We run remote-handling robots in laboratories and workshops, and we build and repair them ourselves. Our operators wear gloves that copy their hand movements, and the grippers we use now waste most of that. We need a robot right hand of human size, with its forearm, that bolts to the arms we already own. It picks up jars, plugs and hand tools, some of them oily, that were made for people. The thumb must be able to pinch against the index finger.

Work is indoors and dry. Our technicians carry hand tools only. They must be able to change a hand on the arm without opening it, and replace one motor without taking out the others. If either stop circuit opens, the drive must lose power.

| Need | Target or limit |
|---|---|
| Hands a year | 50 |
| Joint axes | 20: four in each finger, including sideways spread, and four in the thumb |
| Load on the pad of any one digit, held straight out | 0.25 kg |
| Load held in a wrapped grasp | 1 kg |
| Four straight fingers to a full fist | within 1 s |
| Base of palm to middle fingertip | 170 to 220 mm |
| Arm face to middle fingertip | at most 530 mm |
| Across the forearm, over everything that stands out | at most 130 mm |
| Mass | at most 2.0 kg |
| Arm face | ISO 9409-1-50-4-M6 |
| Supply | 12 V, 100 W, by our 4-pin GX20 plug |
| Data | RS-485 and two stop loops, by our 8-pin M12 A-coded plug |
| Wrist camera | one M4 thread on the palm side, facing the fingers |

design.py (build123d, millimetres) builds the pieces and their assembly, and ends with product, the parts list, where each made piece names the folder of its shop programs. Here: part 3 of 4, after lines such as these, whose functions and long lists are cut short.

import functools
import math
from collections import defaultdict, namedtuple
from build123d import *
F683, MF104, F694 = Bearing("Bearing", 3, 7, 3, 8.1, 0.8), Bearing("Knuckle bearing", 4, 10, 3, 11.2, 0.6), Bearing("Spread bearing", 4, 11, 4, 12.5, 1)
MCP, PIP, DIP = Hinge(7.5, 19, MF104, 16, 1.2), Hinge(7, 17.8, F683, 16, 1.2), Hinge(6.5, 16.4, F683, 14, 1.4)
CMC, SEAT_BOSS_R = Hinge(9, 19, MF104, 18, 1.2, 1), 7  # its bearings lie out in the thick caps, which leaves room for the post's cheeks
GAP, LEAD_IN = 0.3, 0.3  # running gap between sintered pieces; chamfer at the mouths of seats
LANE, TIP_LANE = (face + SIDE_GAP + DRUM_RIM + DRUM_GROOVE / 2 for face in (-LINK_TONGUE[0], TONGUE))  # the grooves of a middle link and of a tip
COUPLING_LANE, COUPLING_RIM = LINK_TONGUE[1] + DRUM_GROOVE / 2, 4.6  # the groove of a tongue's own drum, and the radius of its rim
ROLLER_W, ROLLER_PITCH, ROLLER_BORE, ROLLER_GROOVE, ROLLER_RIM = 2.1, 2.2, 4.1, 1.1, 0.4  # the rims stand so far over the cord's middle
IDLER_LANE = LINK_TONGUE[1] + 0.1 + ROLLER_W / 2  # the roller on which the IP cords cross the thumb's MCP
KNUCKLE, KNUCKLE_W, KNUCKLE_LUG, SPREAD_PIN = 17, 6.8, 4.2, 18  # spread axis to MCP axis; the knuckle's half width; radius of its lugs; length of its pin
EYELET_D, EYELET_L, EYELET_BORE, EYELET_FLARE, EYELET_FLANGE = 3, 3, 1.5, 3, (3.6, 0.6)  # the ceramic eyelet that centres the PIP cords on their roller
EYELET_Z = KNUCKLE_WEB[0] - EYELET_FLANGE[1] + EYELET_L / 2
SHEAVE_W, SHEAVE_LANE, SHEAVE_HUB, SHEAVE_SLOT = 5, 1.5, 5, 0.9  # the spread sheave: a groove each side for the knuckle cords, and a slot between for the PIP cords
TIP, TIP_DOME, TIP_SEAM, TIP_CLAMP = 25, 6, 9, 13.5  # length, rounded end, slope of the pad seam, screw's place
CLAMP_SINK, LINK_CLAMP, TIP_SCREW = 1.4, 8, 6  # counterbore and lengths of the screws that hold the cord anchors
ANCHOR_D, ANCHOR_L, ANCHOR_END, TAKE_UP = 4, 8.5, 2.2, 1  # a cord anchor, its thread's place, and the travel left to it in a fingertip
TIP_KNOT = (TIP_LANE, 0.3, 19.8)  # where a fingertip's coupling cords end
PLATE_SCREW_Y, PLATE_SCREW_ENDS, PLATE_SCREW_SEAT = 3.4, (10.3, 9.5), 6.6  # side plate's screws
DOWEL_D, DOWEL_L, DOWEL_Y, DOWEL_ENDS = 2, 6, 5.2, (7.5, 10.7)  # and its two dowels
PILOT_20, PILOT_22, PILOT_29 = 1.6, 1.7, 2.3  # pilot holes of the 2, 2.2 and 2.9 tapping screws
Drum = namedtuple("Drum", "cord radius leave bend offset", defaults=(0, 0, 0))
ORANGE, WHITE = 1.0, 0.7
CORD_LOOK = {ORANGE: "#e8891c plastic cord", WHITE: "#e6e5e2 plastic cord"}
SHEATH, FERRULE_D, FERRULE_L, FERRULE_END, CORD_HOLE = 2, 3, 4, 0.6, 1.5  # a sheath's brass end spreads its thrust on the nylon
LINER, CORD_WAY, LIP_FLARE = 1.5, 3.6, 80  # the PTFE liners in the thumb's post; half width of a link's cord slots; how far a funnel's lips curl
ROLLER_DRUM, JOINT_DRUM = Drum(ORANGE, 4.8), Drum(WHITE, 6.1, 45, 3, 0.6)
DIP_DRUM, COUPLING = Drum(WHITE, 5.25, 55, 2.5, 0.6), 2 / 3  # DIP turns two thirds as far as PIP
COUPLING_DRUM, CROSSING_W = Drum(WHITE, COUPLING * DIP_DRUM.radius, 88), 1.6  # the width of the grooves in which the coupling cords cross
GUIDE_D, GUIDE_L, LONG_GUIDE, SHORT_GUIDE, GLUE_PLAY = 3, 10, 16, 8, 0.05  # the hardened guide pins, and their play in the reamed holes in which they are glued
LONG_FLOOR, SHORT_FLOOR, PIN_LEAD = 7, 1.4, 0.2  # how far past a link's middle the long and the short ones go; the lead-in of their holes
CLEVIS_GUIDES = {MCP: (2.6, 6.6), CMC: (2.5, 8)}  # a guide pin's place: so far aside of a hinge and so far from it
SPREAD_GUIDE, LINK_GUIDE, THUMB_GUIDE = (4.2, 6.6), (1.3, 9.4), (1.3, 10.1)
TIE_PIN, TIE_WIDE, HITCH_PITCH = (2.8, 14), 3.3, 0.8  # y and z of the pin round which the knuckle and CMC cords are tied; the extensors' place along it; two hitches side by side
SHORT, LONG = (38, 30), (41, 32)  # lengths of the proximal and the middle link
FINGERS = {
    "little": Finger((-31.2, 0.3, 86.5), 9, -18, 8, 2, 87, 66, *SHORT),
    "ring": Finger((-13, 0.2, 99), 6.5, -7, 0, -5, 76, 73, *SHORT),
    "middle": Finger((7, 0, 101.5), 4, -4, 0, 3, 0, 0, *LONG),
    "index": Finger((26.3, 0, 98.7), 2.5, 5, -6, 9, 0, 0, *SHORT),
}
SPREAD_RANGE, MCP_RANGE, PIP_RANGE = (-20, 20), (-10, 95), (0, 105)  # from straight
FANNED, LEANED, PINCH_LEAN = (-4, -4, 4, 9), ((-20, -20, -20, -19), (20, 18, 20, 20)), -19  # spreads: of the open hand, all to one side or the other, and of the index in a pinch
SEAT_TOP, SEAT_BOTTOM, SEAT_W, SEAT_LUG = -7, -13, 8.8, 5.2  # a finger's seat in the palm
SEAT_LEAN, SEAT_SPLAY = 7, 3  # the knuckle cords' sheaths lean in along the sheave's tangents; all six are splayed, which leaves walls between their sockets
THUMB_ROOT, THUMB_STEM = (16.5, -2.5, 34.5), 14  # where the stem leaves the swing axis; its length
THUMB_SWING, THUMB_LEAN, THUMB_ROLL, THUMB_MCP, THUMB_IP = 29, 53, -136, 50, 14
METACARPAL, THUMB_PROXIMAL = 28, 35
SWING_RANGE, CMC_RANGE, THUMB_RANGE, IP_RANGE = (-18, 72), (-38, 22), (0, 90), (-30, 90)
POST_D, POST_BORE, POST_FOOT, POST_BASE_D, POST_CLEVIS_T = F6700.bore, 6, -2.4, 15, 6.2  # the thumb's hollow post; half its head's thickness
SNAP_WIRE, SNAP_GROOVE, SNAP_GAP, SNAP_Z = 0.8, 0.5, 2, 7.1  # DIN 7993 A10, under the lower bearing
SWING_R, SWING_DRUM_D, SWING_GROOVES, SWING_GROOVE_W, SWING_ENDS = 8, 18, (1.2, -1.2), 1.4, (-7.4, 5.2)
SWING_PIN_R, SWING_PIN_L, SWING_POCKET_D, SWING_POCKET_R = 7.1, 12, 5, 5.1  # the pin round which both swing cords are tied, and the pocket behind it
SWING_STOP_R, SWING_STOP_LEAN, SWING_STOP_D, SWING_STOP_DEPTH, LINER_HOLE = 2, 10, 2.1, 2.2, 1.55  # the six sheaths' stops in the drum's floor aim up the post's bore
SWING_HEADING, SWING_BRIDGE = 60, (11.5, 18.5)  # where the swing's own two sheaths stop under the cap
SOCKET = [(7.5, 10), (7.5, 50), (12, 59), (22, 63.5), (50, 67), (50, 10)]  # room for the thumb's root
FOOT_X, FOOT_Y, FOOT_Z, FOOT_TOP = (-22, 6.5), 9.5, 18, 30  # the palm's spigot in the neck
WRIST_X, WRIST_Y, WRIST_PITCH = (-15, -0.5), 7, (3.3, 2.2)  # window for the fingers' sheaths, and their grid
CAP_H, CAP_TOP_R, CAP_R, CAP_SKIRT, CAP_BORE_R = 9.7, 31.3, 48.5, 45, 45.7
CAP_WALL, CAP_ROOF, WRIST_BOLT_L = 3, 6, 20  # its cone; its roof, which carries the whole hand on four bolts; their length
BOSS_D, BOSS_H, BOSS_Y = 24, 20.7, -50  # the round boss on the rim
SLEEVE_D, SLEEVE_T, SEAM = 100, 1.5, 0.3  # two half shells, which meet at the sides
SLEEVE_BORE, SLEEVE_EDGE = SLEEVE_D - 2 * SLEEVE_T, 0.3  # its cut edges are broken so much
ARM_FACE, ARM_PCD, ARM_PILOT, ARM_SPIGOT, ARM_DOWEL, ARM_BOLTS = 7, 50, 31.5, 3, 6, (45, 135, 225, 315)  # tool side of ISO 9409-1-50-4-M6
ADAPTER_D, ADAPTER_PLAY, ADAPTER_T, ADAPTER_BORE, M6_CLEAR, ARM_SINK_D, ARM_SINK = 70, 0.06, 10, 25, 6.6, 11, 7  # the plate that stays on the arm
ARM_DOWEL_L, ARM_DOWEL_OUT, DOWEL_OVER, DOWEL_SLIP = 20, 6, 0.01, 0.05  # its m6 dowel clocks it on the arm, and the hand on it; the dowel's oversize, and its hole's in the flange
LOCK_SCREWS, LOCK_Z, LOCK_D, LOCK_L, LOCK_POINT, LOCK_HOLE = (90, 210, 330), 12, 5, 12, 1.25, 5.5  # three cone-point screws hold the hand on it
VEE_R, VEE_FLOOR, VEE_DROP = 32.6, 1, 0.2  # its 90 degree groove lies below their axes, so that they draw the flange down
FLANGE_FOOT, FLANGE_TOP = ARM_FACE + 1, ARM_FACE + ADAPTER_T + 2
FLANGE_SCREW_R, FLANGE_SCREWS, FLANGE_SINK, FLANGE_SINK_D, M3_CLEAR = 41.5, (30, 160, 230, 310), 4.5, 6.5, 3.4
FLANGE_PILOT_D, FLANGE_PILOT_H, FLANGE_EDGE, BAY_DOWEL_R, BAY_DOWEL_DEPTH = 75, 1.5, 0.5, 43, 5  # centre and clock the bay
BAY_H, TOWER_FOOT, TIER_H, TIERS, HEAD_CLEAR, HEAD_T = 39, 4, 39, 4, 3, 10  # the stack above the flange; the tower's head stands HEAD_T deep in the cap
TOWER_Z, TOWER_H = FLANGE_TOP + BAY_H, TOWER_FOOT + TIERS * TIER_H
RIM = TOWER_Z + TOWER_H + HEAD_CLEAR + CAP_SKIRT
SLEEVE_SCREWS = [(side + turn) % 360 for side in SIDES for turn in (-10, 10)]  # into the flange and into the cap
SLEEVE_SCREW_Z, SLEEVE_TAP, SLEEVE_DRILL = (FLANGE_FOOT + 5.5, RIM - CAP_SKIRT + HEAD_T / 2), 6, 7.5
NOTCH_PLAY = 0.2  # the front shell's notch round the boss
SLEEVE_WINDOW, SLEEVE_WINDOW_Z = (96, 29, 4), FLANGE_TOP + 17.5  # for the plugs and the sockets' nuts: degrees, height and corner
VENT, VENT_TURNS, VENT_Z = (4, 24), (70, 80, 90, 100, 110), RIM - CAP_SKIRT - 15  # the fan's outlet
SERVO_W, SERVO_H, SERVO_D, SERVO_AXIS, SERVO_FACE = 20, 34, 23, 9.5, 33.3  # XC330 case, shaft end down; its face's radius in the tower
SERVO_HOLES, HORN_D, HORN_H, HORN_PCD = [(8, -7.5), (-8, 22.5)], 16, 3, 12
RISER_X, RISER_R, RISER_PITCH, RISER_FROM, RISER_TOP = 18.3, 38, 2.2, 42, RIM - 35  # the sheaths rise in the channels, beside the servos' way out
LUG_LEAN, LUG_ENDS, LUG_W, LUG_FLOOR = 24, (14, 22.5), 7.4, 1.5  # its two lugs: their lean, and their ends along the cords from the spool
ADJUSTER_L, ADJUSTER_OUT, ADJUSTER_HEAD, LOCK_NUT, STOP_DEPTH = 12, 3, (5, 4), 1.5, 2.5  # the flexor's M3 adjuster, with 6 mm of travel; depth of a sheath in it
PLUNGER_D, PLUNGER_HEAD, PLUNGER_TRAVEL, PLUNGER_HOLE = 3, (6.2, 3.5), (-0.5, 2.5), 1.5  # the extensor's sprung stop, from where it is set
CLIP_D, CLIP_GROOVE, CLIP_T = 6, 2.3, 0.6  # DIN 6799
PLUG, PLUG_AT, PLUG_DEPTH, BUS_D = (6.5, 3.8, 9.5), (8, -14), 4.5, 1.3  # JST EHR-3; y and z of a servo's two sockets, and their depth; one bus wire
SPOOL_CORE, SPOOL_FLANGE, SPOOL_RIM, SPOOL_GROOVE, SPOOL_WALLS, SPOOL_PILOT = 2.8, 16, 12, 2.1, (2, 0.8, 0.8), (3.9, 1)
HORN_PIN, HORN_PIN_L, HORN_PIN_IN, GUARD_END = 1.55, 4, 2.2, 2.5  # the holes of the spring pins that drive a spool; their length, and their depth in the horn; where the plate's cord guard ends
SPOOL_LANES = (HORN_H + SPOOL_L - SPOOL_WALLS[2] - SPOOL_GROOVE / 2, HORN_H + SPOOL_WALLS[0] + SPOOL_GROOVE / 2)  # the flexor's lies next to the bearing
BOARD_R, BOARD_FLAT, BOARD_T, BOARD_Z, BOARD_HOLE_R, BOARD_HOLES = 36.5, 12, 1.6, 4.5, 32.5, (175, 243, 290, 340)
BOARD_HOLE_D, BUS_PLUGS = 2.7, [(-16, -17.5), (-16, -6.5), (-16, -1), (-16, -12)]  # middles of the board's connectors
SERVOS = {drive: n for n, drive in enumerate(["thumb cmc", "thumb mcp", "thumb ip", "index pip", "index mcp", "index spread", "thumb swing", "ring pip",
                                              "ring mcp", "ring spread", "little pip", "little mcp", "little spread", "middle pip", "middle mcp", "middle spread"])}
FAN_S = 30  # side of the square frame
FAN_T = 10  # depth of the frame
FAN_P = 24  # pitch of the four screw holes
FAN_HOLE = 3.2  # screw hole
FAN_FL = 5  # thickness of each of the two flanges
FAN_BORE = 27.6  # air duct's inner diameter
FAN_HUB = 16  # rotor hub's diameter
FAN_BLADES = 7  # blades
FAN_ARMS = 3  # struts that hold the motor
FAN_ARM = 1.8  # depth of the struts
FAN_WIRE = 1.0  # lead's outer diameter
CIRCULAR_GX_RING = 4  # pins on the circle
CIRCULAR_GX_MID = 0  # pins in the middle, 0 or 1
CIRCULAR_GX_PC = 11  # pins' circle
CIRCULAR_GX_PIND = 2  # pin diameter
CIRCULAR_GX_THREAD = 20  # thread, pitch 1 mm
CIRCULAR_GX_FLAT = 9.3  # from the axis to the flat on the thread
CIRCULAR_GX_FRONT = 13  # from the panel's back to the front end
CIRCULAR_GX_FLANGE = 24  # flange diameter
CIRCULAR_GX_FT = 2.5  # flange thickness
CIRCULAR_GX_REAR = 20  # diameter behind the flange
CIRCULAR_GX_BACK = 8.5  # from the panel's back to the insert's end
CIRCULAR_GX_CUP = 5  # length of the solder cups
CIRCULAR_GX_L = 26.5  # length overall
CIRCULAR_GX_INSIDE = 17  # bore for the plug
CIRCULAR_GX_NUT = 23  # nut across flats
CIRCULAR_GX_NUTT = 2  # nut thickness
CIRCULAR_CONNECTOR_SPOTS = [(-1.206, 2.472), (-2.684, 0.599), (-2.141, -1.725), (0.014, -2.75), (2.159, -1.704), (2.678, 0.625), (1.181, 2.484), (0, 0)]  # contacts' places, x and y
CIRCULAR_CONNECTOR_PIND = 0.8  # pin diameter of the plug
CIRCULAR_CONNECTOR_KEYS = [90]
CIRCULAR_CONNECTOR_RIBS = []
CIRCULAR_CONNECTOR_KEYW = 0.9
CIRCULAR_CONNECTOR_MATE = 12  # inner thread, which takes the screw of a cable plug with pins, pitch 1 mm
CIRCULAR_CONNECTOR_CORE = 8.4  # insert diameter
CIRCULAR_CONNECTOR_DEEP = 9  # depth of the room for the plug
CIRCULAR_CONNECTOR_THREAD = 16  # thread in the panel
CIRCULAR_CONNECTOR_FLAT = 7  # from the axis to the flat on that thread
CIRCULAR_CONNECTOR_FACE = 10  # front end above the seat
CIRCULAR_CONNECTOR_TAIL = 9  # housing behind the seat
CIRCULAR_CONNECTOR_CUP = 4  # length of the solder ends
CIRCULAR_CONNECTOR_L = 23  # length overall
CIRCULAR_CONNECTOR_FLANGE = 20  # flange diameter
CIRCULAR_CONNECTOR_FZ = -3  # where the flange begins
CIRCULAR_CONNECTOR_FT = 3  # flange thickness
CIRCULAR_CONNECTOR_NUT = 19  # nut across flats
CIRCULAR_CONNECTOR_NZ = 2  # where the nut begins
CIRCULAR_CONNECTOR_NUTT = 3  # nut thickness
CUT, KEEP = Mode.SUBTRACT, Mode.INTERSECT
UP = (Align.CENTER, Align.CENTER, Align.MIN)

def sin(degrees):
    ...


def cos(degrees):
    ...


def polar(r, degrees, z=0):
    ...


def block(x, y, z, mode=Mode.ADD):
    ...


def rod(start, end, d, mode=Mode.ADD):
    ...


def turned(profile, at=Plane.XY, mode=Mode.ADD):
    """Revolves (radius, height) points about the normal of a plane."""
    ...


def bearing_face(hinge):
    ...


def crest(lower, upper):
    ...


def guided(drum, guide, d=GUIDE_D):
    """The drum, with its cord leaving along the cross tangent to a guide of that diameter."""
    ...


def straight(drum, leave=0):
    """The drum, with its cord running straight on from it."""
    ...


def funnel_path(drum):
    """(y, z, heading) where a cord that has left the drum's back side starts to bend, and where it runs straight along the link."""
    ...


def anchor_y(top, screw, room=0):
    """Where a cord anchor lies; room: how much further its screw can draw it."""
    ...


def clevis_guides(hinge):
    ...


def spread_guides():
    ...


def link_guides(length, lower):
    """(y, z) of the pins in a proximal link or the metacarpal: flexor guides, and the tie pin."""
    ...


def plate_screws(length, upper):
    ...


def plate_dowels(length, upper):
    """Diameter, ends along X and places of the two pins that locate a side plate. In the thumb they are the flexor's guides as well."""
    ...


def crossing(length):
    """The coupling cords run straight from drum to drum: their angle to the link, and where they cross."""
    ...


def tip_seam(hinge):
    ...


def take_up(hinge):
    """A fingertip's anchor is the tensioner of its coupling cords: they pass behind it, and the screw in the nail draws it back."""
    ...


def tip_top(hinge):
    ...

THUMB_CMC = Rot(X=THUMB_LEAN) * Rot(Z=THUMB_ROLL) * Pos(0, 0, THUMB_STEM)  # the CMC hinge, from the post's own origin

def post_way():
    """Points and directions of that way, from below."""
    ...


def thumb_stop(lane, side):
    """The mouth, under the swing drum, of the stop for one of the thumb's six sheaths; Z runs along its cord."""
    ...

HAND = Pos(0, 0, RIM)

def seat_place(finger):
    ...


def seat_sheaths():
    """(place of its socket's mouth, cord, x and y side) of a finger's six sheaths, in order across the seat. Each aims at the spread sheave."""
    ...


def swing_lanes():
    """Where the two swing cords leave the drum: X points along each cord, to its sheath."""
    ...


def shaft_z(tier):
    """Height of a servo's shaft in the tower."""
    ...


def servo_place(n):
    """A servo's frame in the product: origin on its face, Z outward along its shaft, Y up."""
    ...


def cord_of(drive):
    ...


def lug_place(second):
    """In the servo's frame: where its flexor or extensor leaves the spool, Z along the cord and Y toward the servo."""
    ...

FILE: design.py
@functools.cache
def make_board():
    with BuildPart() as board:
        with BuildSketch():
            Circle(BOARD_R)
            with Locations((0, BOARD_FLAT)):
                Rectangle(80, 40, align=(Align.CENTER, Align.MIN), mode=CUT)
            with Locations(*[polar(BOARD_HOLE_R, turn) for turn in BOARD_HOLES]):
                Circle(BOARD_HOLE_D / 2, mode=CUT)
        extrude(amount=BOARD_T)
    return board.part


def vee_flank():
    """Height at which the upper flank of the adapter's groove leaves its floor."""
    return LOCK_Z - VEE_DROP + VEE_FLOOR / 2


@functools.cache
def make_adapter_plate():
    """It is bolted to the arm first, from its open side. The finished hand is pushed over it, on to its dowel, and locked from outside."""
    r, spigot, foot, top, edge = (ADAPTER_D - ADAPTER_PLAY) / 2, ARM_PILOT / 2, ARM_FACE - ARM_SPIGOT, ARM_FACE + ADAPTER_T, FLANGE_EDGE
    high, low, depth = vee_flank(), vee_flank() - VEE_FLOOR, r - VEE_R
    with BuildPart() as adapter:
        turned([(ADAPTER_BORE / 2, foot), (spigot - edge, foot), (spigot, foot + edge), (spigot, ARM_FACE), (r - edge, ARM_FACE), (r, ARM_FACE + edge),
                (r, low - depth), (VEE_R, low), (VEE_R, high), (r, high + depth), (r, top - edge), (r - edge, top), (ADAPTER_BORE / 2, top)])
        with Locations(*[polar(ARM_PCD / 2, turn) for turn in ARM_BOLTS]):
            Cylinder(M6_CLEAR / 2, top, align=UP, mode=CUT)
            rod((0, 0, top), (0, 0, top - ARM_SINK), ARM_SINK_D, CUT)
        with Locations((ARM_PCD / 2, 0, 0)):
            Cylinder(ARM_DOWEL / 2, top, align=UP, mode=CUT)
    return adapter.part


@functools.cache
def make_flange():
    r, socket, pilot, top, edge = SLEEVE_BORE / 2, ADAPTER_D / 2, FLANGE_PILOT_D / 2, FLANGE_TOP + FLANGE_PILOT_H, FLANGE_EDGE
    with BuildPart() as flange:
        turned([(0, ARM_FACE + ADAPTER_T), (socket, ARM_FACE + ADAPTER_T), (socket, FLANGE_FOOT + edge), (socket + edge, FLANGE_FOOT), (r - edge, FLANGE_FOOT), (r, FLANGE_FOOT + edge),
                (r, FLANGE_TOP - edge), (r - edge, FLANGE_TOP), (pilot, FLANGE_TOP), (pilot, top - LEAD_IN), (pilot - LEAD_IN, top), (0, top)])
        with Locations((ARM_PCD / 2, 0, 0)):
            Cylinder((ARM_DOWEL + DOWEL_SLIP) / 2, top, align=UP, mode=CUT)
        rod((BAY_DOWEL_R, 0, FLANGE_FOOT), (BAY_DOWEL_R, 0, FLANGE_TOP), GUIDE_D, CUT)
        with Locations(*[polar(FLANGE_SCREW_R, turn) for turn in FLANGE_SCREWS]):
            Cylinder(M3_CLEAR / 2, top, align=UP, mode=CUT)
            Cylinder(FLANGE_SINK_D / 2, FLANGE_FOOT + FLANGE_SINK, align=UP, mode=CUT)
        for turn in LOCK_SCREWS:
            rod(polar(r + 1, turn, LOCK_Z), polar(socket - 1, turn, LOCK_Z), LOCK_D, CUT)
        for turn in SLEEVE_SCREWS:
            rod(polar(r + 1, turn, SLEEVE_SCREW_Z[0]), polar(r - SLEEVE_TAP, turn, SLEEVE_SCREW_Z[0]), 3, CUT)
            rod(polar(r, turn, SLEEVE_SCREW_Z[0]), polar(r - SLEEVE_DRILL, turn, SLEEVE_SCREW_Z[0]), 2.5, CUT)
    return flange.part


SHELL_TURN = 180 - math.degrees(2 * SEAM / SLEEVE_D)
NOTCH_TURN = 2 * math.degrees(math.asin((BOSS_D + 2 * NOTCH_PLAY) / SLEEVE_BORE))


def shell_holes(middle):
    """(heading, z, diameter) of the round holes in the half shell about that heading."""
    holes = [(turn, z, M3_CLEAR) for turn in SLEEVE_SCREWS for z in SLEEVE_SCREW_Z] + [(turn, LOCK_Z, LOCK_HOLE) for turn in LOCK_SCREWS]
    return [hole for hole in holes if abs(hole[0] - middle) < 90]


def sector(middle, turn, r, z, corner=0):
    """A piece of a tube's wall, with radial sides."""
    with BuildPart() as wall:
        with BuildSketch(Plane.XZ.rotated((0, 0, middle - turn / 2))):
            Polygon((r[0], z[0]), (r[1], z[0]), (r[1], z[1]), (r[0], z[1]), align=None)
        revolve(axis=Axis.Z, revolution_arc=turn)
        if corner:
            fillet(wall.edges().filter_by(GeomType.LINE).filter_by(Plane.XY), corner)
    return wall.part


def half_shell(middle, *openings):
    """In the product's heights. Screwed to flange and cap, the two shells carry the hand; each comes off sideways, with the hand on the arm."""
    r = (SLEEVE_BORE / 2, SLEEVE_D / 2)
    with BuildPart() as shell:
        add(sector(middle, SHELL_TURN, r, (FLANGE_FOOT, RIM)))
        add(list(openings), mode=CUT)
        chamfer(shell.faces().sort_by(SortBy.AREA)[-2:].edges(), SLEEVE_EDGE)
        for turn, z, d in shell_holes(middle):
            rod(polar(r[0] - 1, turn, z), polar(r[1] + 1, turn, z), d, CUT)
    return shell.part


@functools.cache
def make_sleeve():
    return half_shell(270, sector(270, NOTCH_TURN, (45, 55), (RIM - BOSS_H - NOTCH_PLAY, RIM + 1)))


@functools.cache
def make_rear_sleeve():
    turn, height, corner = SLEEVE_WINDOW
    with BuildPart() as vents:
        with BuildSketch(*[Plane(polar(45, turn, VENT_Z), x_dir=(0, 0, 1), z_dir=polar(1, turn)) for turn in VENT_TURNS]):
            SlotOverall(VENT[1], VENT[0])
        extrude(amount=10)
    return half_shell(90, sector(90, turn, (45, 55), (SLEEVE_WINDOW_Z - height / 2, SLEEVE_WINDOW_Z + height / 2), corner), vents.part)


# ---------------------------------------------------------------- bought pieces
@functools.cache
def make_screw(d, length, head, head_d, head_h, key=0.0, point=False):
    """head: "cap", "button", "pan" or "flat" (countersunk, within the length); key: its hexagon socket, or else a cross."""
    r, big, tip = d / 2, head_d / 2, (0.1 * d, 0.8 * d) if point else (0.38 * d, 0.12 * d)
    tops = {"cap": [(big, 0), (big, 0.9 * head_h), (big - 0.1 * head_h, head_h)], "pan": [(big, 0), (big, 0.58 * head_h), (0.66 * big, head_h)],
            "button": [(big, 0), (big, 0.15 * head_h), (0.9 * big, 0.42 * head_h), (0.7 * big, 0.76 * head_h), (0.42 * big, head_h)]}
    top = 0 if head == "flat" else head_h
    crown = [(r, r - big - 0.2), (big, -0.2), (big, 0)] if head == "flat" else [(r, 0), *tops[head]]
    with BuildPart() as screw:
        turned([(0, -length), (tip[0], -length), (r, tip[1] - length), *crown, (0, top)])
        with BuildSketch(Plane.XY.offset(top)):
            if key:
                RegularPolygon(key / 2, 6, major_radius=False)
            else:
                for turn in (0, 90):
                    Rectangle(0.5 * head_d, 0.12 * head_d, rotation=turn)
        extrude(amount=-0.6 * head_h, mode=CUT)
    return screw.part


@functools.cache
def make_ring(outside, inside, length):
    """A bearing's inner ring, or an insert."""
    with BuildPart() as ring:
        rod((0, 0, 0), (0, 0, -length), outside)
        rod((0, 0, 0), (0, 0, -length), inside, CUT)
    return ring.part


def race(bearing):
    return bearing.bore + 0.32 * (bearing.d - bearing.bore)


@functools.cache
def make_outer_ring(bearing):
    """With its flange, balls and shields."""
    with BuildPart() as ring:
        rod((0, 0, 0), (0, 0, -bearing.w), bearing.d)
        rod((0, 0, 0), (0, 0, -bearing.lip), bearing.flange)
        rod((0, 0, 0), (0, 0, -bearing.w), race(bearing) + 0.1, CUT)
    return ring.part


def make_inner_ring(bearing):
    return make_ring(race(bearing), bearing.bore, bearing.w)


@functools.cache
def make_pin(d, length):
    with BuildPart() as pin:
        Cylinder(d / 2, length, align=UP)
        chamfer(pin.edges().filter_by(GeomType.CIRCLE), round(d / 10, 1))
    return pin.part


@functools.cache
def make_spring_pin():
    """As it sits in the horn."""
    with BuildPart() as pin:
        add(make_pin(PILOT_20, HORN_PIN_L))
        Cylinder(PILOT_20 / 2 - 0.3, HORN_PIN_L, align=UP, mode=CUT)
        block((0, 1), (-0.1, 0.1), (0, HORN_PIN_L), CUT)
    return pin.part


@functools.cache
def make_snap_ring():
    with BuildPart() as ring:
        Torus(POST_D / 2, SNAP_WIRE / 2)
        block((0, POST_D), (-SNAP_GAP / 2, SNAP_GAP / 2), (-1, 1), CUT)
    return ring.part


@functools.cache
def make_eyelet():
    """Its origin is in the waist of its bore."""
    (d, h), half = EYELET_FLANGE, EYELET_L / 2
    with BuildPart() as eyelet:
        with BuildSketch(Plane.XZ):
            Polygon((0, -half), (d / 2, -half), (d / 2, h - half), (EYELET_D / 2, h - half), (EYELET_D / 2, half), (0, half), align=None)
            with Locations((EYELET_BORE / 2 + EYELET_FLARE, 0)):
                Circle(EYELET_FLARE, mode=KEEP)
        revolve(axis=Axis.Z)
    return eyelet.part


@functools.cache
def make_adjuster():
    """A hollow M3 screw whose knurled head takes the sheath; its origin is under the head."""
    (d, h), hole = ADJUSTER_HEAD, ORANGE / 2 + 0.15
    with BuildPart() as adjuster:
        turned([(hole, -ADJUSTER_L), (1.5, -ADJUSTER_L), (1.5, 0), (d / 2, 0), (d / 2, h), (SHEATH / 2 + 0.05, h), (SHEATH / 2 + 0.05, h - STOP_DEPTH), (hole, h - STOP_DEPTH)])
    return adjuster.part


@functools.cache
def make_clip():
    with BuildPart() as clip:
        with BuildSketch():
            Circle(CLIP_D / 2)
            Circle(CLIP_GROOVE / 2, mode=CUT)
            Polygon((0, -0.97), (1.2, -0.97), (3.2, -1.3), (3.2, 1.3), (1.2, 0.97), (0, 0.97), align=None, mode=CUT)
        extrude(amount=CLIP_T)
    return clip.part


@functools.cache
def make_bus_plug():
    """Its origin is on the floor of its socket, X toward the wires."""
    with BuildPart() as plug:
        Box(*PLUG, align=(Align.MIN, Align.CENTER, Align.CENTER))
    return plug.part


@functools.cache
def make_ferrule():
    with BuildPart() as ferrule:
        Cylinder(FERRULE_D / 2, FERRULE_L, align=UP)
        Cylinder(ORANGE / 2 + 0.15, FERRULE_L, align=UP, mode=CUT)
        rod((0, 0, FERRULE_END), (0, 0, FERRULE_L), SHEATH + 0.1, CUT)
    return ferrule.part


@functools.cache
def make_nut(flats, d, z0, z1):
    with BuildPart() as nut:
        with BuildSketch(Plane.XY.offset(z0)):
            RegularPolygon(flats / 2, 6, major_radius=False)
            Circle(d / 2, mode=CUT)
        extrude(amount=z1 - z0)
    return nut.part


@functools.cache
def make_set_screw(d, length, point, key):
    with BuildPart() as screw:
        turned([(0, -length), (point / 2, -length), (d / 2, (d - point) / 2 - length), (d / 2, 0), (0, 0)])
        with BuildSketch():
            RegularPolygon(key / 2, 6, major_radius=False)
        extrude(amount=-key, mode=CUT)
    return screw.part


def plug_place(side):
    return Pos(side * (SERVO_W / 2 - PLUG_DEPTH), *PLUG_AT) * Rot(Z=90 - 90 * side)


@functools.cache
def make_servo_case():
    with BuildPart() as case:
        with BuildSketch():
            with Locations((0, SERVO_H / 2 - SERVO_AXIS)):
                RectangleRounded(SERVO_W, SERVO_H, 1.5)
        extrude(amount=-SERVO_D)
        with Locations(plug_place(-1), plug_place(1)):  # the keyed sockets, bus in and bus out
            Box(PLUG[0], PLUG[1] - 0.02, PLUG[2] - 0.02, align=(Align.MIN, Align.CENTER, Align.CENTER), mode=CUT)
        rod((0, 0, 0), (0, 0, -4), 8.1, CUT)
        for x, y in SERVO_HOLES:
            rod((x, y, 0), (x, y, -6.5), PILOT_20, CUT)
    return case.part


@functools.cache
def make_servo_horn():
    with BuildPart() as horn:
        turned([(0, -3.9), (4, -3.9), (4, 0.1), (HORN_D / 2, 0.1), (HORN_D / 2, HORN_H), (2, HORN_H), (2, HORN_H - 1.2), (0, HORN_H - 1.2)])
        with PolarLocations(HORN_PCD / 2, 4):
            rod((0, 0, 0), (0, 0, HORN_H), PILOT_20, CUT)
    return horn.part


def make_fan_frame():
    with BuildPart() as frame:
        with BuildSketch(Plane.XY, Plane.XY.offset(FAN_T - FAN_FL)):
            RectangleRounded(FAN_S, FAN_S, (FAN_S - FAN_P) * 0.42)
        extrude(amount=FAN_FL)
        with Locations((0, 0, FAN_T / 2)):
            Cylinder(FAN_S / 2 - 0.2, FAN_T)
            Cylinder(FAN_BORE / 2, FAN_T, mode=Mode.SUBTRACT)
        with Locations((0, 0, FAN_ARM / 2)):
            Cylinder(FAN_HUB / 2, FAN_ARM)  # motor's base, with the circuit board inside
        reach = (FAN_BORE + 1 - FAN_HUB) / 2 + 1
        for k in range(FAN_ARMS):
            with Locations(Location((0, 0, 0), (0, 0, 360 / FAN_ARMS * k - 90)) * Location((FAN_HUB / 2 - 1 + reach / 2, 0, FAN_ARM / 2))):
                Box(reach, 2 * FAN_WIRE + 1.4, FAN_ARM)
        with Locations(*[(x, y, FAN_T / 2) for x in (-FAN_P / 2, FAN_P / 2) for y in (-FAN_P / 2, FAN_P / 2)]):
            Cylinder(FAN_HOLE / 2, FAN_T, mode=Mode.SUBTRACT)
        with Locations((0, -FAN_HUB / 2 + 1 - FAN_S / 2, FAN_WIRE / 2)):
            Box(2 * FAN_WIRE + 0.1, FAN_S, FAN_WIRE + 0.1, mode=Mode.SUBTRACT)  # the leads' channel, out through the flange
    return frame.part


def make_fan_rotor():
    low, high = FAN_ARM + 0.4, FAN_T - 0.5
    tall, tip = high - low - 0.8, FAN_BORE / 2 - 0.012 * FAN_S - 0.1
    with BuildPart() as blade:
        for r, lean in ((FAN_HUB / 2 - 0.6, 48), (tip + 2, 28)):
            c, s = math.cos(math.radians(lean)), math.sin(math.radians(lean))
            half = tall / s / 2 * 0.94
            with BuildSketch(Plane((r, 0, (low + high) / 2), (0, c, s), (1, 0, 0))):
                with BuildLine():
                    ThreePointArc((-half, 0), (0, half * 0.14 + 0.5 + FAN_S / 150), (half, 0))
                    ThreePointArc((half, 0), (0, half * 0.14), (-half, 0))
                make_face()
        loft()
        with Locations((0, 0, (low + high) / 2)):
            Cylinder(tip, high - low, mode=Mode.INTERSECT)
    with BuildPart() as rotor:
        with Locations((0, 0, (low + high) / 2)):
            Cylinder(FAN_HUB / 2, high - low)
        fillet(rotor.edges().group_by(Axis.Z)[-1], FAN_HUB * 0.04)
        for k in range(FAN_BLADES):
            add(blade.part.rotate(Axis.Z, 360 / FAN_BLADES * k))
    return rotor.part


def make_fan_leads():
    start, end = -FAN_HUB / 2 + 0.9, -FAN_S / 2 - 12  # the first 12 mm of about 300
    with BuildPart() as leads:
        with Locations(*[Location((x, (start + end) / 2, FAN_WIRE / 2), (90, 0, 0)) for x in (-FAN_WIRE / 2, FAN_WIRE / 2)]):
            Cylinder(FAN_WIRE / 2 - 0.02, start - end)
    return leads.part


def make_circular_gx_shell():
    with BuildPart() as shell:
        with BuildSketch(Plane.XY.offset(-CIRCULAR_GX_BACK)):
            Circle(CIRCULAR_GX_REAR / 2)
        extrude(amount=CIRCULAR_GX_BACK)
        with BuildSketch(Plane.XY.offset(-CIRCULAR_GX_FT)):
            Circle(CIRCULAR_GX_FLANGE / 2)
        extrude(amount=CIRCULAR_GX_FT)
        with BuildSketch():
            Circle(CIRCULAR_GX_THREAD / 2)
        extrude(amount=CIRCULAR_GX_FRONT)
        chamfer(shell.faces().sort_by(Axis.Z)[-1].edges(), 0.4)
        Cylinder(CIRCULAR_GX_INSIDE / 2, 3 * CIRCULAR_GX_L, mode=Mode.SUBTRACT)
        block((-10, 10), (-12, -CIRCULAR_GX_FLAT), (0, CIRCULAR_GX_FRONT), CUT)
        with Locations((0, CIRCULAR_GX_INSIDE / 2, 0)):  # the slot for the plug's key
            Box(2.2, 1.2, CIRCULAR_GX_FRONT + 1, align=(Align.CENTER, Align.CENTER, Align.MIN), mode=Mode.SUBTRACT)
    return shell.part


def make_circular_gx_insert():
    with BuildPart() as insert:
        with Locations((0, 0, -CIRCULAR_GX_BACK)):
            Cylinder(CIRCULAR_GX_INSIDE / 2 - 0.03, CIRCULAR_GX_BACK + 1, align=(Align.CENTER, Align.CENTER, Align.MIN))
        with PolarLocations(CIRCULAR_GX_PC / 2, CIRCULAR_GX_RING, start_angle=90 + 180 / CIRCULAR_GX_RING):
            Cylinder(CIRCULAR_GX_PIND / 2 + 0.03, 3 * CIRCULAR_GX_L, mode=Mode.SUBTRACT)
        if CIRCULAR_GX_MID:
            Cylinder(CIRCULAR_GX_PIND / 2 + 0.03, 3 * CIRCULAR_GX_L, mode=Mode.SUBTRACT)
    return insert.part


def make_circular_gx_pins():
    with BuildPart() as pins:
        with BuildSketch(Plane.XY.offset(-CIRCULAR_GX_BACK - CIRCULAR_GX_CUP)) as ends:
            with PolarLocations(CIRCULAR_GX_PC / 2, CIRCULAR_GX_RING, start_angle=90 + 180 / CIRCULAR_GX_RING):
                Circle(CIRCULAR_GX_PIND / 2)
            if CIRCULAR_GX_MID:
                Circle(CIRCULAR_GX_PIND / 2)
        extrude(amount=CIRCULAR_GX_L - 2)
        chamfer(pins.faces().group_by(Axis.Z)[-1].edges(), 0.2 * CIRCULAR_GX_PIND)
        with BuildSketch(Plane.XY.offset(-CIRCULAR_GX_BACK - CIRCULAR_GX_CUP)):  # hollow ends for the solder
            with PolarLocations(CIRCULAR_GX_PC / 2, CIRCULAR_GX_RING, start_angle=90 + 180 / CIRCULAR_GX_RING):
                Circle(0.32 * CIRCULAR_GX_PIND)
            if CIRCULAR_GX_MID:
                Circle(0.32 * CIRCULAR_GX_PIND)
        extrude(amount=CIRCULAR_GX_CUP - 0.5, mode=Mode.SUBTRACT)
    return pins.part


def make_circular_gx_nut():
    with BuildPart() as nut:
        with BuildSketch(Plane.XY.offset(2)):
            RegularPolygon(CIRCULAR_GX_NUT / 2, 6, major_radius=False)
            Circle(CIRCULAR_GX_THREAD / 2 + 0.04, mode=Mode.SUBTRACT)
        extrude(amount=CIRCULAR_GX_NUTT)
    return nut.part


def make_circular_connector_shell():
    with BuildPart() as shell:
        with Locations((0, 0, -CIRCULAR_CONNECTOR_TAIL)):
            Cylinder(CIRCULAR_CONNECTOR_THREAD / 2, CIRCULAR_CONNECTOR_TAIL + CIRCULAR_CONNECTOR_FACE, align=(Align.CENTER, Align.CENTER, Align.MIN))
        with Locations((0, 0, CIRCULAR_CONNECTOR_FZ)):
            Cylinder(CIRCULAR_CONNECTOR_FLANGE / 2, CIRCULAR_CONNECTOR_FT, align=(Align.CENTER, Align.CENTER, Align.MIN))
        chamfer(shell.faces().sort_by(Axis.Z)[-1].edges(), 0.4)
        Cylinder(CIRCULAR_CONNECTOR_MATE / 2, 3 * CIRCULAR_CONNECTOR_L, mode=Mode.SUBTRACT)
        block((-10, 10), (-12, -CIRCULAR_CONNECTOR_FLAT), (0, CIRCULAR_CONNECTOR_FACE), CUT)
    return shell.part


def make_circular_connector_insert():
    with BuildPart() as insert:
        with Locations((0, 0, -CIRCULAR_CONNECTOR_TAIL)):
            Cylinder(CIRCULAR_CONNECTOR_MATE / 2 - 0.03, CIRCULAR_CONNECTOR_TAIL + CIRCULAR_CONNECTOR_FACE - CIRCULAR_CONNECTOR_DEEP, align=(Align.CENTER, Align.CENTER, Align.MIN))
            Cylinder(CIRCULAR_CONNECTOR_CORE / 2, CIRCULAR_CONNECTOR_TAIL + CIRCULAR_CONNECTOR_FACE - 0.5, align=(Align.CENTER, Align.CENTER, Align.MIN))
        for turn in CIRCULAR_CONNECTOR_KEYS:  # keyways of the coding
            with Locations(Location((0, 0, CIRCULAR_CONNECTOR_FACE), (0, 0, turn)) * Location((CIRCULAR_CONNECTOR_CORE / 2, 0, 0))):
                Box(0.7, CIRCULAR_CONNECTOR_KEYW, 2 * CIRCULAR_CONNECTOR_DEEP, mode=Mode.SUBTRACT)
        for turn in CIRCULAR_CONNECTOR_RIBS:  # coding B has a rib instead, so that no A plug enters
            with Locations(Location((0, 0, CIRCULAR_CONNECTOR_FACE - 0.5 - CIRCULAR_CONNECTOR_DEEP / 2), (0, 0, turn)) * Location((CIRCULAR_CONNECTOR_CORE / 2, 0, 0))):
                Box(1.2, CIRCULAR_CONNECTOR_KEYW, CIRCULAR_CONNECTOR_DEEP)
        with Locations(*CIRCULAR_CONNECTOR_SPOTS):
            Cylinder(CIRCULAR_CONNECTOR_PIND / 2 + 0.23, 3 * CIRCULAR_CONNECTOR_L, mode=Mode.SUBTRACT)
    return insert.part


def make_circular_connector_contacts():
    with BuildPart() as contacts:
        with BuildSketch(Plane.XY.offset(-CIRCULAR_CONNECTOR_TAIL - CIRCULAR_CONNECTOR_CUP)):
            with Locations(*CIRCULAR_CONNECTOR_SPOTS):
                Circle(CIRCULAR_CONNECTOR_PIND / 2 + 0.2)
        extrude(amount=CIRCULAR_CONNECTOR_L - 0.8)
        for z, depth in ((CIRCULAR_CONNECTOR_FACE - 0.8, -CIRCULAR_CONNECTOR_DEEP), (-CIRCULAR_CONNECTOR_TAIL - CIRCULAR_CONNECTOR_CUP, CIRCULAR_CONNECTOR_CUP - 0.8)):  # for the plug's pins, and for the solder
            with BuildSketch(Plane.XY.offset(z)):
                with Locations(*CIRCULAR_CONNECTOR_SPOTS):
                    Circle(CIRCULAR_CONNECTOR_PIND / 2 + 0.02)
            extrude(amount=depth, mode=Mode.SUBTRACT)
    return contacts.part


def make_circular_connector_nut():
    with BuildPart() as nut:
        with BuildSketch(Plane.XY.offset(CIRCULAR_CONNECTOR_NZ)):
            RegularPolygon(CIRCULAR_CONNECTOR_NUT / 2, 6, major_radius=False)
            Circle(CIRCULAR_CONNECTOR_THREAD / 2 + 0.04, mode=Mode.SUBTRACT)
        extrude(amount=CIRCULAR_CONNECTOR_NUTT)
    return nut.part


# ---------------------------------------------------------------- the product: where each copy stands, what holds it, and when it goes in
places, bodies = defaultdict(list), defaultdict(list, frame=[])
joins, joints, stops, couples, springs, drives, cables, tools = [], [], [], [], [], [], [], []


def put(piece, at, body="frame"):
    places[piece].append(at)
    bodies[body].append(copy := f"{piece}-{len(places[piece])}")
    return copy


def point(at, *p):
    return [round(v, 4) for v in (at * Pos(*p)).position]


def way(at, *d):
    return [round(v, 6) for v in ((at * Pos(*d)).position - at.position).normalized()]


def facing(origin, normal):
    return Plane(origin, z_dir=normal).location


def step(copies, at=None, side=(0, 0, 1), travel=30):
    copies = [copies] if isinstance(copies, str) else list(copies)
    return {"put": copies} if at is None else {"put": copies, "from": way(at, *side), "travel": travel}


def group(name, steps, *coming):
    return [{"group": name, "steps": steps}, step("@" + name, *coming)]


def screwed(piece, at, body="frame", travel=15):
    return step(put(piece, at, body), at, travel=travel)


def hand_pose(spread=(0, 0, 0, 0), mcp=(0, 0, 0, 0), pip=(0, 0, 0, 0), thumb=(0, 0, 0, 0)):
    """Little finger to index in degrees from straight; then the thumb's swing, CMC, MCP and IP."""
    move = {"thumb swing": thumb[0], "thumb cmc": thumb[1], "thumb mcp": thumb[2] - THUMB_MCP, "thumb ip": thumb[3] - THUMB_IP}
    for (name, finger), s, m, p in zip(FINGERS.items(), spread, mcp, pip):
        move.update({f"{name} spread": s - finger.spread, f"{name} mcp": m - finger.mcp, f"{name} pip": p - finger.pip})
    return move


def open_hand(joint):
    """A joint has its whole range once the hand is open, and a finger's neighbours lean away from it."""
    name, axis = joint.split()
    spread = FANNED
    if axis == "spread":
        spread = [LEANED[k > list(FINGERS).index(name)][k] for k in range(len(FINGERS))]
    return {other: angle for other, angle in hand_pose(spread, thumb=(30, -8, 5, 0)).items() if other != joint and angle}


def hinge_joint(name, on, moves, at, axis, limits=None, posed=0):
    joints.append({"name": name, "type": "hinge", "on": on, "moves": moves, "at": point(at, 0, 0, 0), "axis": way(at, *axis)})
    if limits:
        joints[-1]["range"] = [v - posed for v in limits]
    if name in hand_pose():
        joints[-1]["after"] = open_hand(name)


def back_stop(name, limits, posed, upper, lower):
    stops.append({"joint": name, "at": limits[0] - posed, "between": [upper, lower]})


def bearing(kind, at, housing, outer_body, inner_body):
    outer, inner = put(f"{kind.name} outer ring", at, outer_body), put(f"{kind.name} inner ring", at, inner_body)
    joins.append([outer, housing, "press"])
    return inner, step([outer, inner], at, travel=12)


def pinned(at, hinge, cap, fork_copies, fork_body, tongue_copy, tongue_body):
    """Bearings, pin and caps of one hinge; fork_copies are its lugs at -X and +X. The pin slides through both bearings and is tight only in the tongue.
    It is pushed in until it is flush, and the caps keep it there. Their adhesive peels off, and it can then be pushed out."""
    pin = put({PIP: "Hinge pin", DIP: "Short hinge pin", CMC: "Thumb root pin"}.get(hinge, "Knuckle pin"), at * facing((-hinge.pin / 2, 0, 0), (1, 0, 0)), tongue_body)
    joins.append([pin, tongue_copy, "press"])
    before, after = [], [step(pin, at, (1, 0, 0), 20)]
    for s, lug in zip((-1, 1), fork_copies):
        before.append(bearing(hinge.bearing, at * facing((s * bearing_face(hinge), 0, 0), (s, 0, 0)), lug, fork_body, tongue_body)[1])
        joins.append([cover := put(cap, at * facing((s * (hinge.width / 2 - hinge.sink), 0, 0), (s, 0, 0)), fork_body), lug, "glue"])
        after.append(step(cover, at, (s, 0, 0), 8))
    return before + after


def padded(pad, link, at, body, side=(0, -1, 0)):
    joins.append([copy := put(pad, at, body), link, "glue"])
    return step(copy, at, side, 12)


def guide_pins(piece, host, body, at, side, end, spots):
    """They go in along X from that side, until their leading ends lie at x = end."""
    pins = [put(piece, at * facing((end, y, z), (side, 0, 0)), body) for y, z in spots]
    joins.extend([pin, host, "glue"] for pin in pins)
    return [step(pin, at, (side, 0, 0), 20) for pin in pins]


def cord_anchor(screw, at, body, side, z, y, top):
    """The cords are tied round the bar before it goes in. The screw gets a drop of thread locker."""
    anchor = put("Cord anchor", at * Plane((0, y, z), x_dir=(0, 0, 1), z_dir=(side, 0, 0)).location, body)
    return [step(anchor, at, (0, -1, 0), 12), screwed(screw, at * facing((0, top - CLAMP_SINK, z), (0, 1, 0)), body)]


def idler(piece, name, at, x, on, side=(0, 0, 1)):
    """It turns freely on the pin of the hinge at."""
    hinge_joint(name, on, name, at * Pos(x, 0, 0), (1, 0, 0))
    return step(put(piece, at * facing((x, 0, 0), (1, 0, 0)), name), at, side, 15)


def rollers(piece, digit, at, body):
    return [idler(piece, f"{digit} roller {lane + 2}", at, lane * ROLLER_PITCH, body, (0, -1, 2)) for lane in (-1, 0, 1)]


def ferrule(at, host, leaving):
    """at: on the floor of its socket, Z along the sheath. leaving: the way out of its hollow host."""
    joins.append([copy := put("Ferrule", at), host, "glue"])
    return {"put": [copy], "path": [[(FERRULE_L + 0.5) * v for v in way(at, 0, 0, 1)], leaving]}

def link_anchor(length, lower, upper):
    """(y, z) of the cord anchor in a middle link."""
    return anchor_y(crest(lower, upper), LINK_CLAMP), length / 2


def tip_anchor(hinge):
    return anchor_y(tip_top(hinge), TIP_SCREW, take_up(hinge)), TIP_CLAMP


def outer_links(name, bodies_, names, caps, below, at, length, hinges, bends, side):
    """The last two links of a digit. The first slides sideways over the tongue's hub, and its side plate follows from the other side. at: the lower hinge, on the link below."""
    below_body, body, tip_body = bodies_
    lower, upper = hinges
    at = at * Rot(X=bends[0])
    link, plate = put(names[0], at, body), put(names[1], at, body)
    _, (floor, _), spots = plate_dowels(length, upper)
    dowels = [put("Plate dowel" if upper is DIP else "Short guide pin", at * facing((side * floor, y, z), (side, 0, 0)), body) for y, z in spots]
    joins.extend([dowel, link, "press"] for dowel in dowels)
    steps = [step(link), *(step(dowel, at, (side, 0, 0), 10) for dowel in dowels)]
    steps += cord_anchor("Clamp screw", at, body, -side, *link_anchor(length, lower, upper)[::-1], crest(lower, upper))
    off_hub = [[4.2 * v for v in way(at, -side, 0, 0)], [25 * v for v in way(at, 0, 0, 1)]]
    steps = [{"group": f"{name} middle link", "steps": steps}, {"put": [f"@{name} middle link"], "path": off_hub}, step(plate, at, (side, 0, 0), 12)]
    steps += [screwed("Small tapping screw", at * facing((side * PLATE_SCREW_SEAT, y, z), (side, 0, 0)), body) for y, z in plate_screws(length, upper)]
    steps += [padded(names[2], link, at, body), *pinned(at, lower, caps[0], [link, plate][::side], body, below, below_body)]
    end = at * Pos(0, 0, length) * Rot(X=bends[1])
    tip = put(names[3], end, tip_body)
    anchor = cord_anchor("Tip clamp screw", end, tip_body, side, *tip_anchor(upper)[::-1], tip_top(upper))
    steps += group(f"{name} tip", [step(tip), *anchor, padded(names[4], tip, end, tip_body, tuple(tip_seam(upper).z_dir))], end)
    tools.append({"on": tip, "at": point(end, 0, -5, TIP - TIP_DOME), "payload_kg": 0.25})
    return steps + pinned(end, upper, caps[1], [tip, tip], tip_body, link, body), at, end, link, tip


# ---- cords
def spot(body, at, p, d=(0, 0, 1)):
    return [body, point(at, *p), way(at, *d)]


def on_drum(body, at, x, side, radius, a):
    """A point on a drum, at an angle counted from its palm side (side -1) or its back (side 1)."""
    return spot(body, at, (x, side * (radius + 0.02) * cos(a), (radius + 0.02) * sin(a)), (0, -side * sin(a), cos(a)))


def between(start, end, most=50):
    n = math.ceil(abs(end - start) / most)
    return [start + (end - start) * k / (n or 1) for k in range(n + 1)]


def over_hinge(links, at, bent, limits, x, side, coming, going):
    """A cord's way from the guide in the lower link, round the drum, and past the guide in the upper one. bent and limits: the hinge's angle and range."""
    (lower, upper), after, r, start = links, at * Rot(X=bent), going.radius, -coming.leave
    least, end = going.leave + min(side * limit for limit in limits) - 10, going.leave + side * bent
    path = [spot(lower, at, (x, side * y, -z), (0, side * sin(a), cos(a))) for y, z, a in funnel_path(coming)[::-1]]
    path += [on_drum(lower, at, x, side, r, a) for a in between(start, max(start, least))]
    path += [on_drum(upper, after, x, side, r, a - side * bent) for a in between(max(start, least), end, 70)[1:] if end - start > 10]
    return path + [spot(upper, after, (x, side * y, z), (0, -side * sin(a), cos(a))) for y, z, a in funnel_path(going)]


def tied(body, at, x, side, bar, radius, start=0):
    """A cord's end, once round the bar at (y, z); its hitch is not drawn."""
    return [on_drum(body, at * Pos(0, *bar), x, side, radius, a) for a in between(start, 240, 65)]


def anchored(body, at, x, side, bar):
    return tied(body, at, x + side * HITCH_PITCH / 2, side, bar, (ANCHOR_D + WHITE) / 2, -18)


def way_to(side, drum, guide=LINK_GUIDE):
    """A flexor is led to a drum by a guide pin; an extensor runs straight."""
    return guided(drum, guide) if side < 0 else straight(drum)


def levers(drive):
    """(lever, range, angle as drawn) of each joint that a drive's cords cross, its own joint last."""
    name, axis = drive.split()
    if drive == "thumb swing":
        return [(SWING_R, SWING_RANGE, 0)]
    if name == "thumb":
        hinges = {"cmc": (CMC_RANGE, 0), "mcp": (THUMB_RANGE, THUMB_MCP), "ip": (IP_RANGE, THUMB_IP)}
        return [(JOINT_DRUM.radius, *hinge) for hinge in hinges.values()][:list(hinges).index(axis) + 1]
    finger, r = FINGERS[name], ROLLER_DRUM.radius
    spread, mcp = (SPREAD_RANGE, finger.spread), (r, MCP_RANGE, finger.mcp)
    return {"mcp": [(r, *spread), mcp], "spread": [mcp, (-r, *spread)], "pip": [(-(SHEAVE_HUB + WHITE) / 2, *spread), mcp, (JOINT_DRUM.radius, PIP_RANGE, finger.pip)]}[axis]


def spool_r(drive):
    return SPOOL_CORE + cord_of(drive) / 2


def wrap(drive, second=False):
    """Degrees of the flexor or the extensor on the spool as drawn. They are alike with all joints at mid-range, and each keeps a third of a turn at the ends."""
    turned_by = sum(lever * (posed - sum(limits) / 2) for lever, limits, posed in levers(drive)) / spool_r(drive)
    return (270 if cord_of(drive) == ORANGE else 450) - LUG_LEAN + (-turned_by if second else turned_by)


def sheath_stop(second):
    """How far along its lug a sheath begins: in the flexor's adjuster, or in the extensor's plunger."""
    return LUG_ENDS[1] + (PLUNGER_HEAD[1] - PLUNGER_TRAVEL[0] if second else ADJUSTER_OUT + ADJUSTER_HEAD[1]) - STOP_DEPTH


def tendon(drive, second, lined, bare):
    """One cord from its spool into its sheath, up the tower's channel, along the sheath (lined) and on to its anchor (bare)."""
    cord, n, s = cord_of(drive), SERVOS[drive], 1 if second else -1
    r, aside, at, tier = spool_r(drive) + 0.02, (SPOOL_GROOVE - cord) / 2, servo_place(n), n % TIERS
    turns = wrap(drive, second)  # from the mouth of its knot hole
    wound = [spot(f"{drive} spool" if a else "frame", at, (s * r * cos(a + LUG_LEAN), -r * sin(a + LUG_LEAN), SPOOL_LANES[second] + aside * sin(360 * a / turns) * (turns > 330)),
                  (s * sin(a + LUG_LEAN), cos(a + LUG_LEAN), 0)) for a in between(turns, 0)]
    lug, holder = at * lug_place(second), f"{drive} plunger" if second else "frame"
    heights = [RISER_FROM + 5 * tier] + [RISER_TOP - TOWER_Z - shaft_z(tier)] * (tier > 0)
    sheath = [spot(holder, lug, (0, 0, sheath_stop(second) + z)) for z in (0.1, STOP_DEPTH + 0.2)]
    sheath += [spot("frame", at, (s * RISER_X, y, RISER_R - RISER_PITCH * tier - SERVO_FACE), (0, 1, 0)) for y in heights] + lined
    cables.append({"d": cord, "finish": CORD_LOOK[cord], "through": [*wound, spot("frame", lug, (0, 0, LUG_ENDS[0] - 5)), *sheath, *bare]})
    cables.append({"d": SHEATH, "finish": "white plastic", "through": sheath})


def finger_tendons(name, finger, seat, row):
    knuckle, proximal, middle, tip = (f"{name} {part}" for part in ("knuckle", "proximal", "middle", "tip"))
    swung, across = seat * Rot(Y=finger.spread), seat * Rot(Z=-90)
    mcp = swung * Pos(0, 0, KNUCKLE)
    link = mcp * Rot(X=finger.mcp)
    pip = link * Pos(0, 0, finger.proximal)
    second = pip * Rot(X=finger.pip)
    dip = second * Pos(0, 0, finger.middle)
    # Each knuckle servo pulls the flexor on one side and pays out the extensor on the other.
    for k, ((mouth, cord, s, side), drive) in enumerate(zip(seat_sheaths(), ("spread", "mcp", "pip", "pip", "mcp", "spread"))):
        grid = (sum(WRIST_X) / 2 + (row - 1.5) * WRIST_PITCH[0], (k - 2.5) * WRIST_PITCH[1] * (1 if row % 2 else -1))
        lined = [spot("frame", HAND, (*grid, z)) for z in (CAP_H - CAP_ROOF - 0.5, FOOT_TOP)]
        if finger.root[0] > SOCKET[1][0]:  # round the thumb's socket
            lined.append(spot("frame", HAND, (2, grid[1], 58), (0.5, 0, 1)))
        lined += [spot("frame", seat * mouth, (0, 0, z)) for z in (-1, FERRULE_L - FERRULE_END - 0.1)]
        bare, roller = [spot("frame", seat * mouth, (0, 0, SEAT_TOP - SEAT_BOTTOM - 1))], Drum(cord, ROLLER_DRUM.radius)
        lane = s * ROLLER_PITCH if cord == ORANGE else 0
        if cord == ORANGE:
            bare += over_hinge(("frame", knuckle), across, -finger.spread, SPREAD_RANGE, -side * SHEAVE_LANE, s, straight(roller, -SEAT_LEAN), guided(roller, SPREAD_GUIDE))
        else:
            hub = Drum(WHITE, (SHEAVE_HUB + WHITE) / 2)
            eyelet = guided(hub, (EYELET_BORE / 2 + EYELET_FLARE, EYELET_Z), 2 * EYELET_FLARE)
            bare += over_hinge(("frame", knuckle), across, -finger.spread, SPREAD_RANGE, 0, s, straight(hub, SEAT_SPLAY), eyelet)
        bare += over_hinge((knuckle, proximal), mcp, finger.mcp, MCP_RANGE, lane, side, guided(roller, CLEVIS_GUIDES[MCP]), way_to(side, roller))
        if cord == ORANGE:
            bare += tied(proximal, link, s * (TIE_WIDE if side > 0 else ROLLER_PITCH), side, TIE_PIN, (GUIDE_D + ORANGE) / 2)
        else:
            bare += over_hinge((proximal, middle), pip, finger.pip, PIP_RANGE, -LANE, side, way_to(side, JOINT_DRUM), JOINT_DRUM)
            bare += anchored(middle, second, -LANE, side, link_anchor(finger.middle, PIP, DIP))
        tendon(f"{name} {drive}", side > 0, lined, bare)
    # The coupling cords come out of the proximal link's tongue, cross in the middle link, and pass behind the tip's anchor to their knots.
    (angle, z), (y, _), end = crossing(finger.middle), tip_anchor(DIP), dip * Rot(X=finger.pip * COUPLING)
    for side in (-1, 1):
        x = TIP_LANE + side * WHITE / 2
        path = over_hinge((proximal, middle), pip, finger.pip, PIP_RANGE, COUPLING_LANE, side, COUPLING_DRUM, straight(COUPLING_DRUM, angle))  # from where they leave the tongue
        path += [spot(middle, second, ((COUPLING_LANE + TIP_LANE + side * WHITE) / 2, 0, z), (0, -side * sin(angle), cos(angle)))]
        path += over_hinge((middle, tip), dip, finger.pip * COUPLING, [v * COUPLING for v in PIP_RANGE], TIP_LANE, -side, straight(DIP_DRUM, angle), DIP_DRUM)
        path += [on_drum(tip, end * Pos(0, y, TIP_CLAMP), x, 1, (ANCHOR_D + WHITE) / 2, a) for a in (-25, 35)]
        cables.append({"d": WHITE, "finish": CORD_LOOK[WHITE], "through": path + [spot(tip, end, (x, TIP_KNOT[1], TIP_KNOT[2] + z)) for z in (-2.2, 0)]})


def thumb_tendons(post):
    cmc = post * THUMB_CMC
    mcp = cmc * Pos(0, 0, METACARPAL)
    link = mcp * Rot(X=THUMB_MCP)
    ip = link * Pos(0, 0, THUMB_PROXIMAL)
    stem, metacarpal, proximal, tip = (f"thumb {part}" for part in ("post", "metacarpal", "proximal", "tip"))
    for drive, lane in (("cmc", 0), ("mcp", 1), ("ip", -1)):
        for side in (-1, 1):
            stop, across = post * Pos(0, 0, -THUMB_ROOT[2]) * thumb_stop(lane, side), Rot(Z=THUMB_ROLL) * Pos(lane * LINER, side * LINER / 2, 0)
            lined = [spot(stem, stop, (0, 0, z)) for z in (-0.5, SWING_STOP_DEPTH - 0.1)]
            (foot, up), *rest = post_way()
            liner = [spot(stem, stop, (0, 0, z)) for z in (SWING_STOP_DEPTH + 0.1, POST_FOOT - SWING_ENDS[0] + 0.5)]
            liner += [spot(stem, post, p + (Rot(X=THUMB_LEAN * (k > 1)) * across).position, d) for k, (p, d) in enumerate([(foot + 12 * up, up), *rest])]
            cables.append({"d": LINER, "finish": "white plastic", "through": liner})
            if lane:
                going = way_to(side, JOINT_DRUM, (LINK_GUIDE[0], METACARPAL - LINK_GUIDE[1]))
            else:  # along the tangent to the tie pin
                y_pin, z_pin = side * TIE_PIN[0], TIE_PIN[1]
                going = straight(JOINT_DRUM, math.degrees(math.atan2(z_pin, y_pin) - math.acos((JOINT_DRUM.radius - (GUIDE_D + WHITE) / 2) / math.hypot(y_pin, z_pin))))
            bare = liner + over_hinge((stem, metacarpal), cmc, 0, CMC_RANGE, lane * ROLLER_PITCH, side, guided(JOINT_DRUM, CLEVIS_GUIDES[CMC]), going)
            if drive == "cmc":
                bare += tied(metacarpal, cmc, side * HITCH_PITCH / 2, side, TIE_PIN, (GUIDE_D + WHITE) / 2, going.leave)
            else:  # a flexor passes one pin between the two hinges
                x, onward = (LANE, JOINT_DRUM) if drive == "mcp" else (-IDLER_LANE, way_to(side, JOINT_DRUM, THUMB_GUIDE))
                if side < 0:
                    (y, z, a), _ = funnel_path(going)
                    bare[-2:] = [spot(metacarpal, cmc, (x, -y, z), (0, sin(a), cos(a)))]
                bare += over_hinge((metacarpal, proximal), mcp, THUMB_MCP, THUMB_RANGE, x, side, way_to(side, JOINT_DRUM), onward)
            if drive == "mcp":
                bare += anchored(proximal, link, LANE, side, link_anchor(THUMB_PROXIMAL, MCP, PIP))
            if drive == "ip":
                bare += over_hinge((proximal, tip), ip, THUMB_IP, IP_RANGE, -TIP_LANE, side, way_to(side, JOINT_DRUM, THUMB_GUIDE), JOINT_DRUM)
                bare += anchored(tip, ip * Rot(X=THUMB_IP), -TIP_LANE, side, tip_anchor(PIP))
            tendon(f"thumb {drive}", side > 0, lined, bare)
    for s, lane, z in zip((1, -1), swing_lanes(), SWING_GROOVES):
        hub, turns = HAND * Pos(*THUMB_ROOT[:2], z), between(SWING_HEADING + 90 * s, THUMB_SWING + 160 * s, 45)
        wound = [spot(stem if k else "frame", hub, polar(SWING_R + 0.02, a), polar(s, a + 90)) for k, a in enumerate(turns)]
        pin = hub * Rot(Z=THUMB_SWING) * Pos(-SWING_PIN_R, 0, 0)  # once round it; the hitch is not drawn
        wound += [spot(stem, pin, polar((DOWEL_D + WHITE) / 2 + 0.02, s * a), polar(s, s * a + 90)) for a in between(160, 400, 60)]
        lined = [spot("frame", HAND * lane, (SWING_BRIDGE[1] + 9, 0, -9))]
        tendon("thumb swing", s > 0, lined + [spot("frame", HAND * lane, (SWING_BRIDGE[1] + x, 0, 0), (-1, 0, 0)) for x in (0.5, FERRULE_END - FERRULE_L + 0.1)], wound)


# ---- hand
def build_finger(name, finger, frame):
    """Gives the steps that fit its bearings and ferrules into the palm, and those that build it and pin it in."""
    knuckle_body, proximal_body, middle_body, tip_body = (f"{name} {part}" for part in ("knuckle", "proximal", "middle", "tip"))
    size = (lambda piece: "Long " + piece.lower()) if finger.proximal == LONG[0] else str
    seat = HAND * seat_place(finger)
    swung = seat * Rot(Y=finger.spread)
    mcp = swung * Pos(0, 0, KNUCKLE)
    at = mcp * Rot(X=finger.mcp)
    knuckle, proximal = put("Knuckle", swung, knuckle_body), put(size("Proximal link"), at, proximal_body)
    steps = [step(knuckle), *guide_pins("Guide pin", knuckle, knuckle_body, mcp, 1, -GUIDE_L / 2, clevis_guides(MCP))]
    steps += guide_pins("Guide pin", knuckle, knuckle_body, swung * Rot(Z=90), 1, -GUIDE_L / 2, spread_guides())
    joins.append([eyelet := put("Eyelet", swung * Pos(0, 0, EYELET_Z), knuckle_body), knuckle, "glue"])
    steps.append(step(eyelet, swung, (0, 0, -1), 15))
    guides = guide_pins("Long guide pin", proximal, proximal_body, at, 1, -LONG_FLOOR, link_guides(finger.proximal, MCP))
    steps += rollers("Roller", name, mcp, knuckle_body) + group(f"{name} proximal link", [step(proximal), *guides, padded(size("Proximal pad"), proximal, at, proximal_body)], at)
    steps += pinned(at, MCP, "Large cap", [proximal, proximal], proximal_body, knuckle, knuckle_body)
    names = [size("Middle link"), size("Side plate"), size("Middle pad"), "Fingertip", "Fingertip pad"]
    outer, pip, dip, middle, tip = outer_links(name, (proximal_body, middle_body, tip_body), names, ("Medium cap", "Small cap"), proximal, at * Pos(0, 0, finger.proximal),
                                               finger.middle, (PIP, DIP), (finger.pip, finger.pip * COUPLING), 1)
    joins.append([pin := put("Spread pin", seat * facing((0, -SPREAD_PIN / 2, 0), (0, 1, 0)), knuckle_body), knuckle, "press"])  # it slides in its bearings
    seated = [bearing(F694, seat * facing((0, s * (SEAT_LUG + F694.w), 0), (0, s, 0)), frame, "frame", knuckle_body)[1] for s in (-1, 1)]
    hinge_joint(f"{name} spread", "frame", knuckle_body, seat, (0, 1, 0), SPREAD_RANGE, finger.spread)
    for joint, on, moves, place, limits, posed, meeting in (("mcp", knuckle_body, proximal_body, mcp, MCP_RANGE, finger.mcp, (proximal, knuckle)),
                                                            ("pip", proximal_body, middle_body, pip, PIP_RANGE, finger.pip, (middle, proximal)),
                                                            ("dip", middle_body, tip_body, dip, [v * COUPLING for v in PIP_RANGE], finger.pip * COUPLING, (tip, middle))):
        hinge_joint(f"{name} {joint}", on, moves, place, (1, 0, 0), limits, posed)
        back_stop(f"{name} {joint}", limits, posed, *meeting)
    couples.append({"follows": f"{name} dip", "drive": f"{name} pip", "ratio": COUPLING, "cable": True})
    shared.update({f"{name} mcp": f"{name} spread", f"{name} spread": f"{name} mcp", f"{name} pip": f"{name} mcp"})
    finger_tendons(name, finger, seat, list(FINGERS).index(name))
    ends = [ferrule(seat * mouth * facing((0, 0, FERRULE_L), (0, 0, -1)), frame, [20 * v for v in way(seat, 0, 1, 0)]) for mouth, *_ in seat_sheaths()]
    sheave = idler("Spread sheave", f"{name} sheave", swung * Rot(Z=90), 0, knuckle_body, (0, 0, -1))
    return seated + ends, group(f"{name} finger", [*steps, *outer, sheave], swung, (0, 0, 1), 40) + [step(pin, seat, (0, 1, 0), 25)]
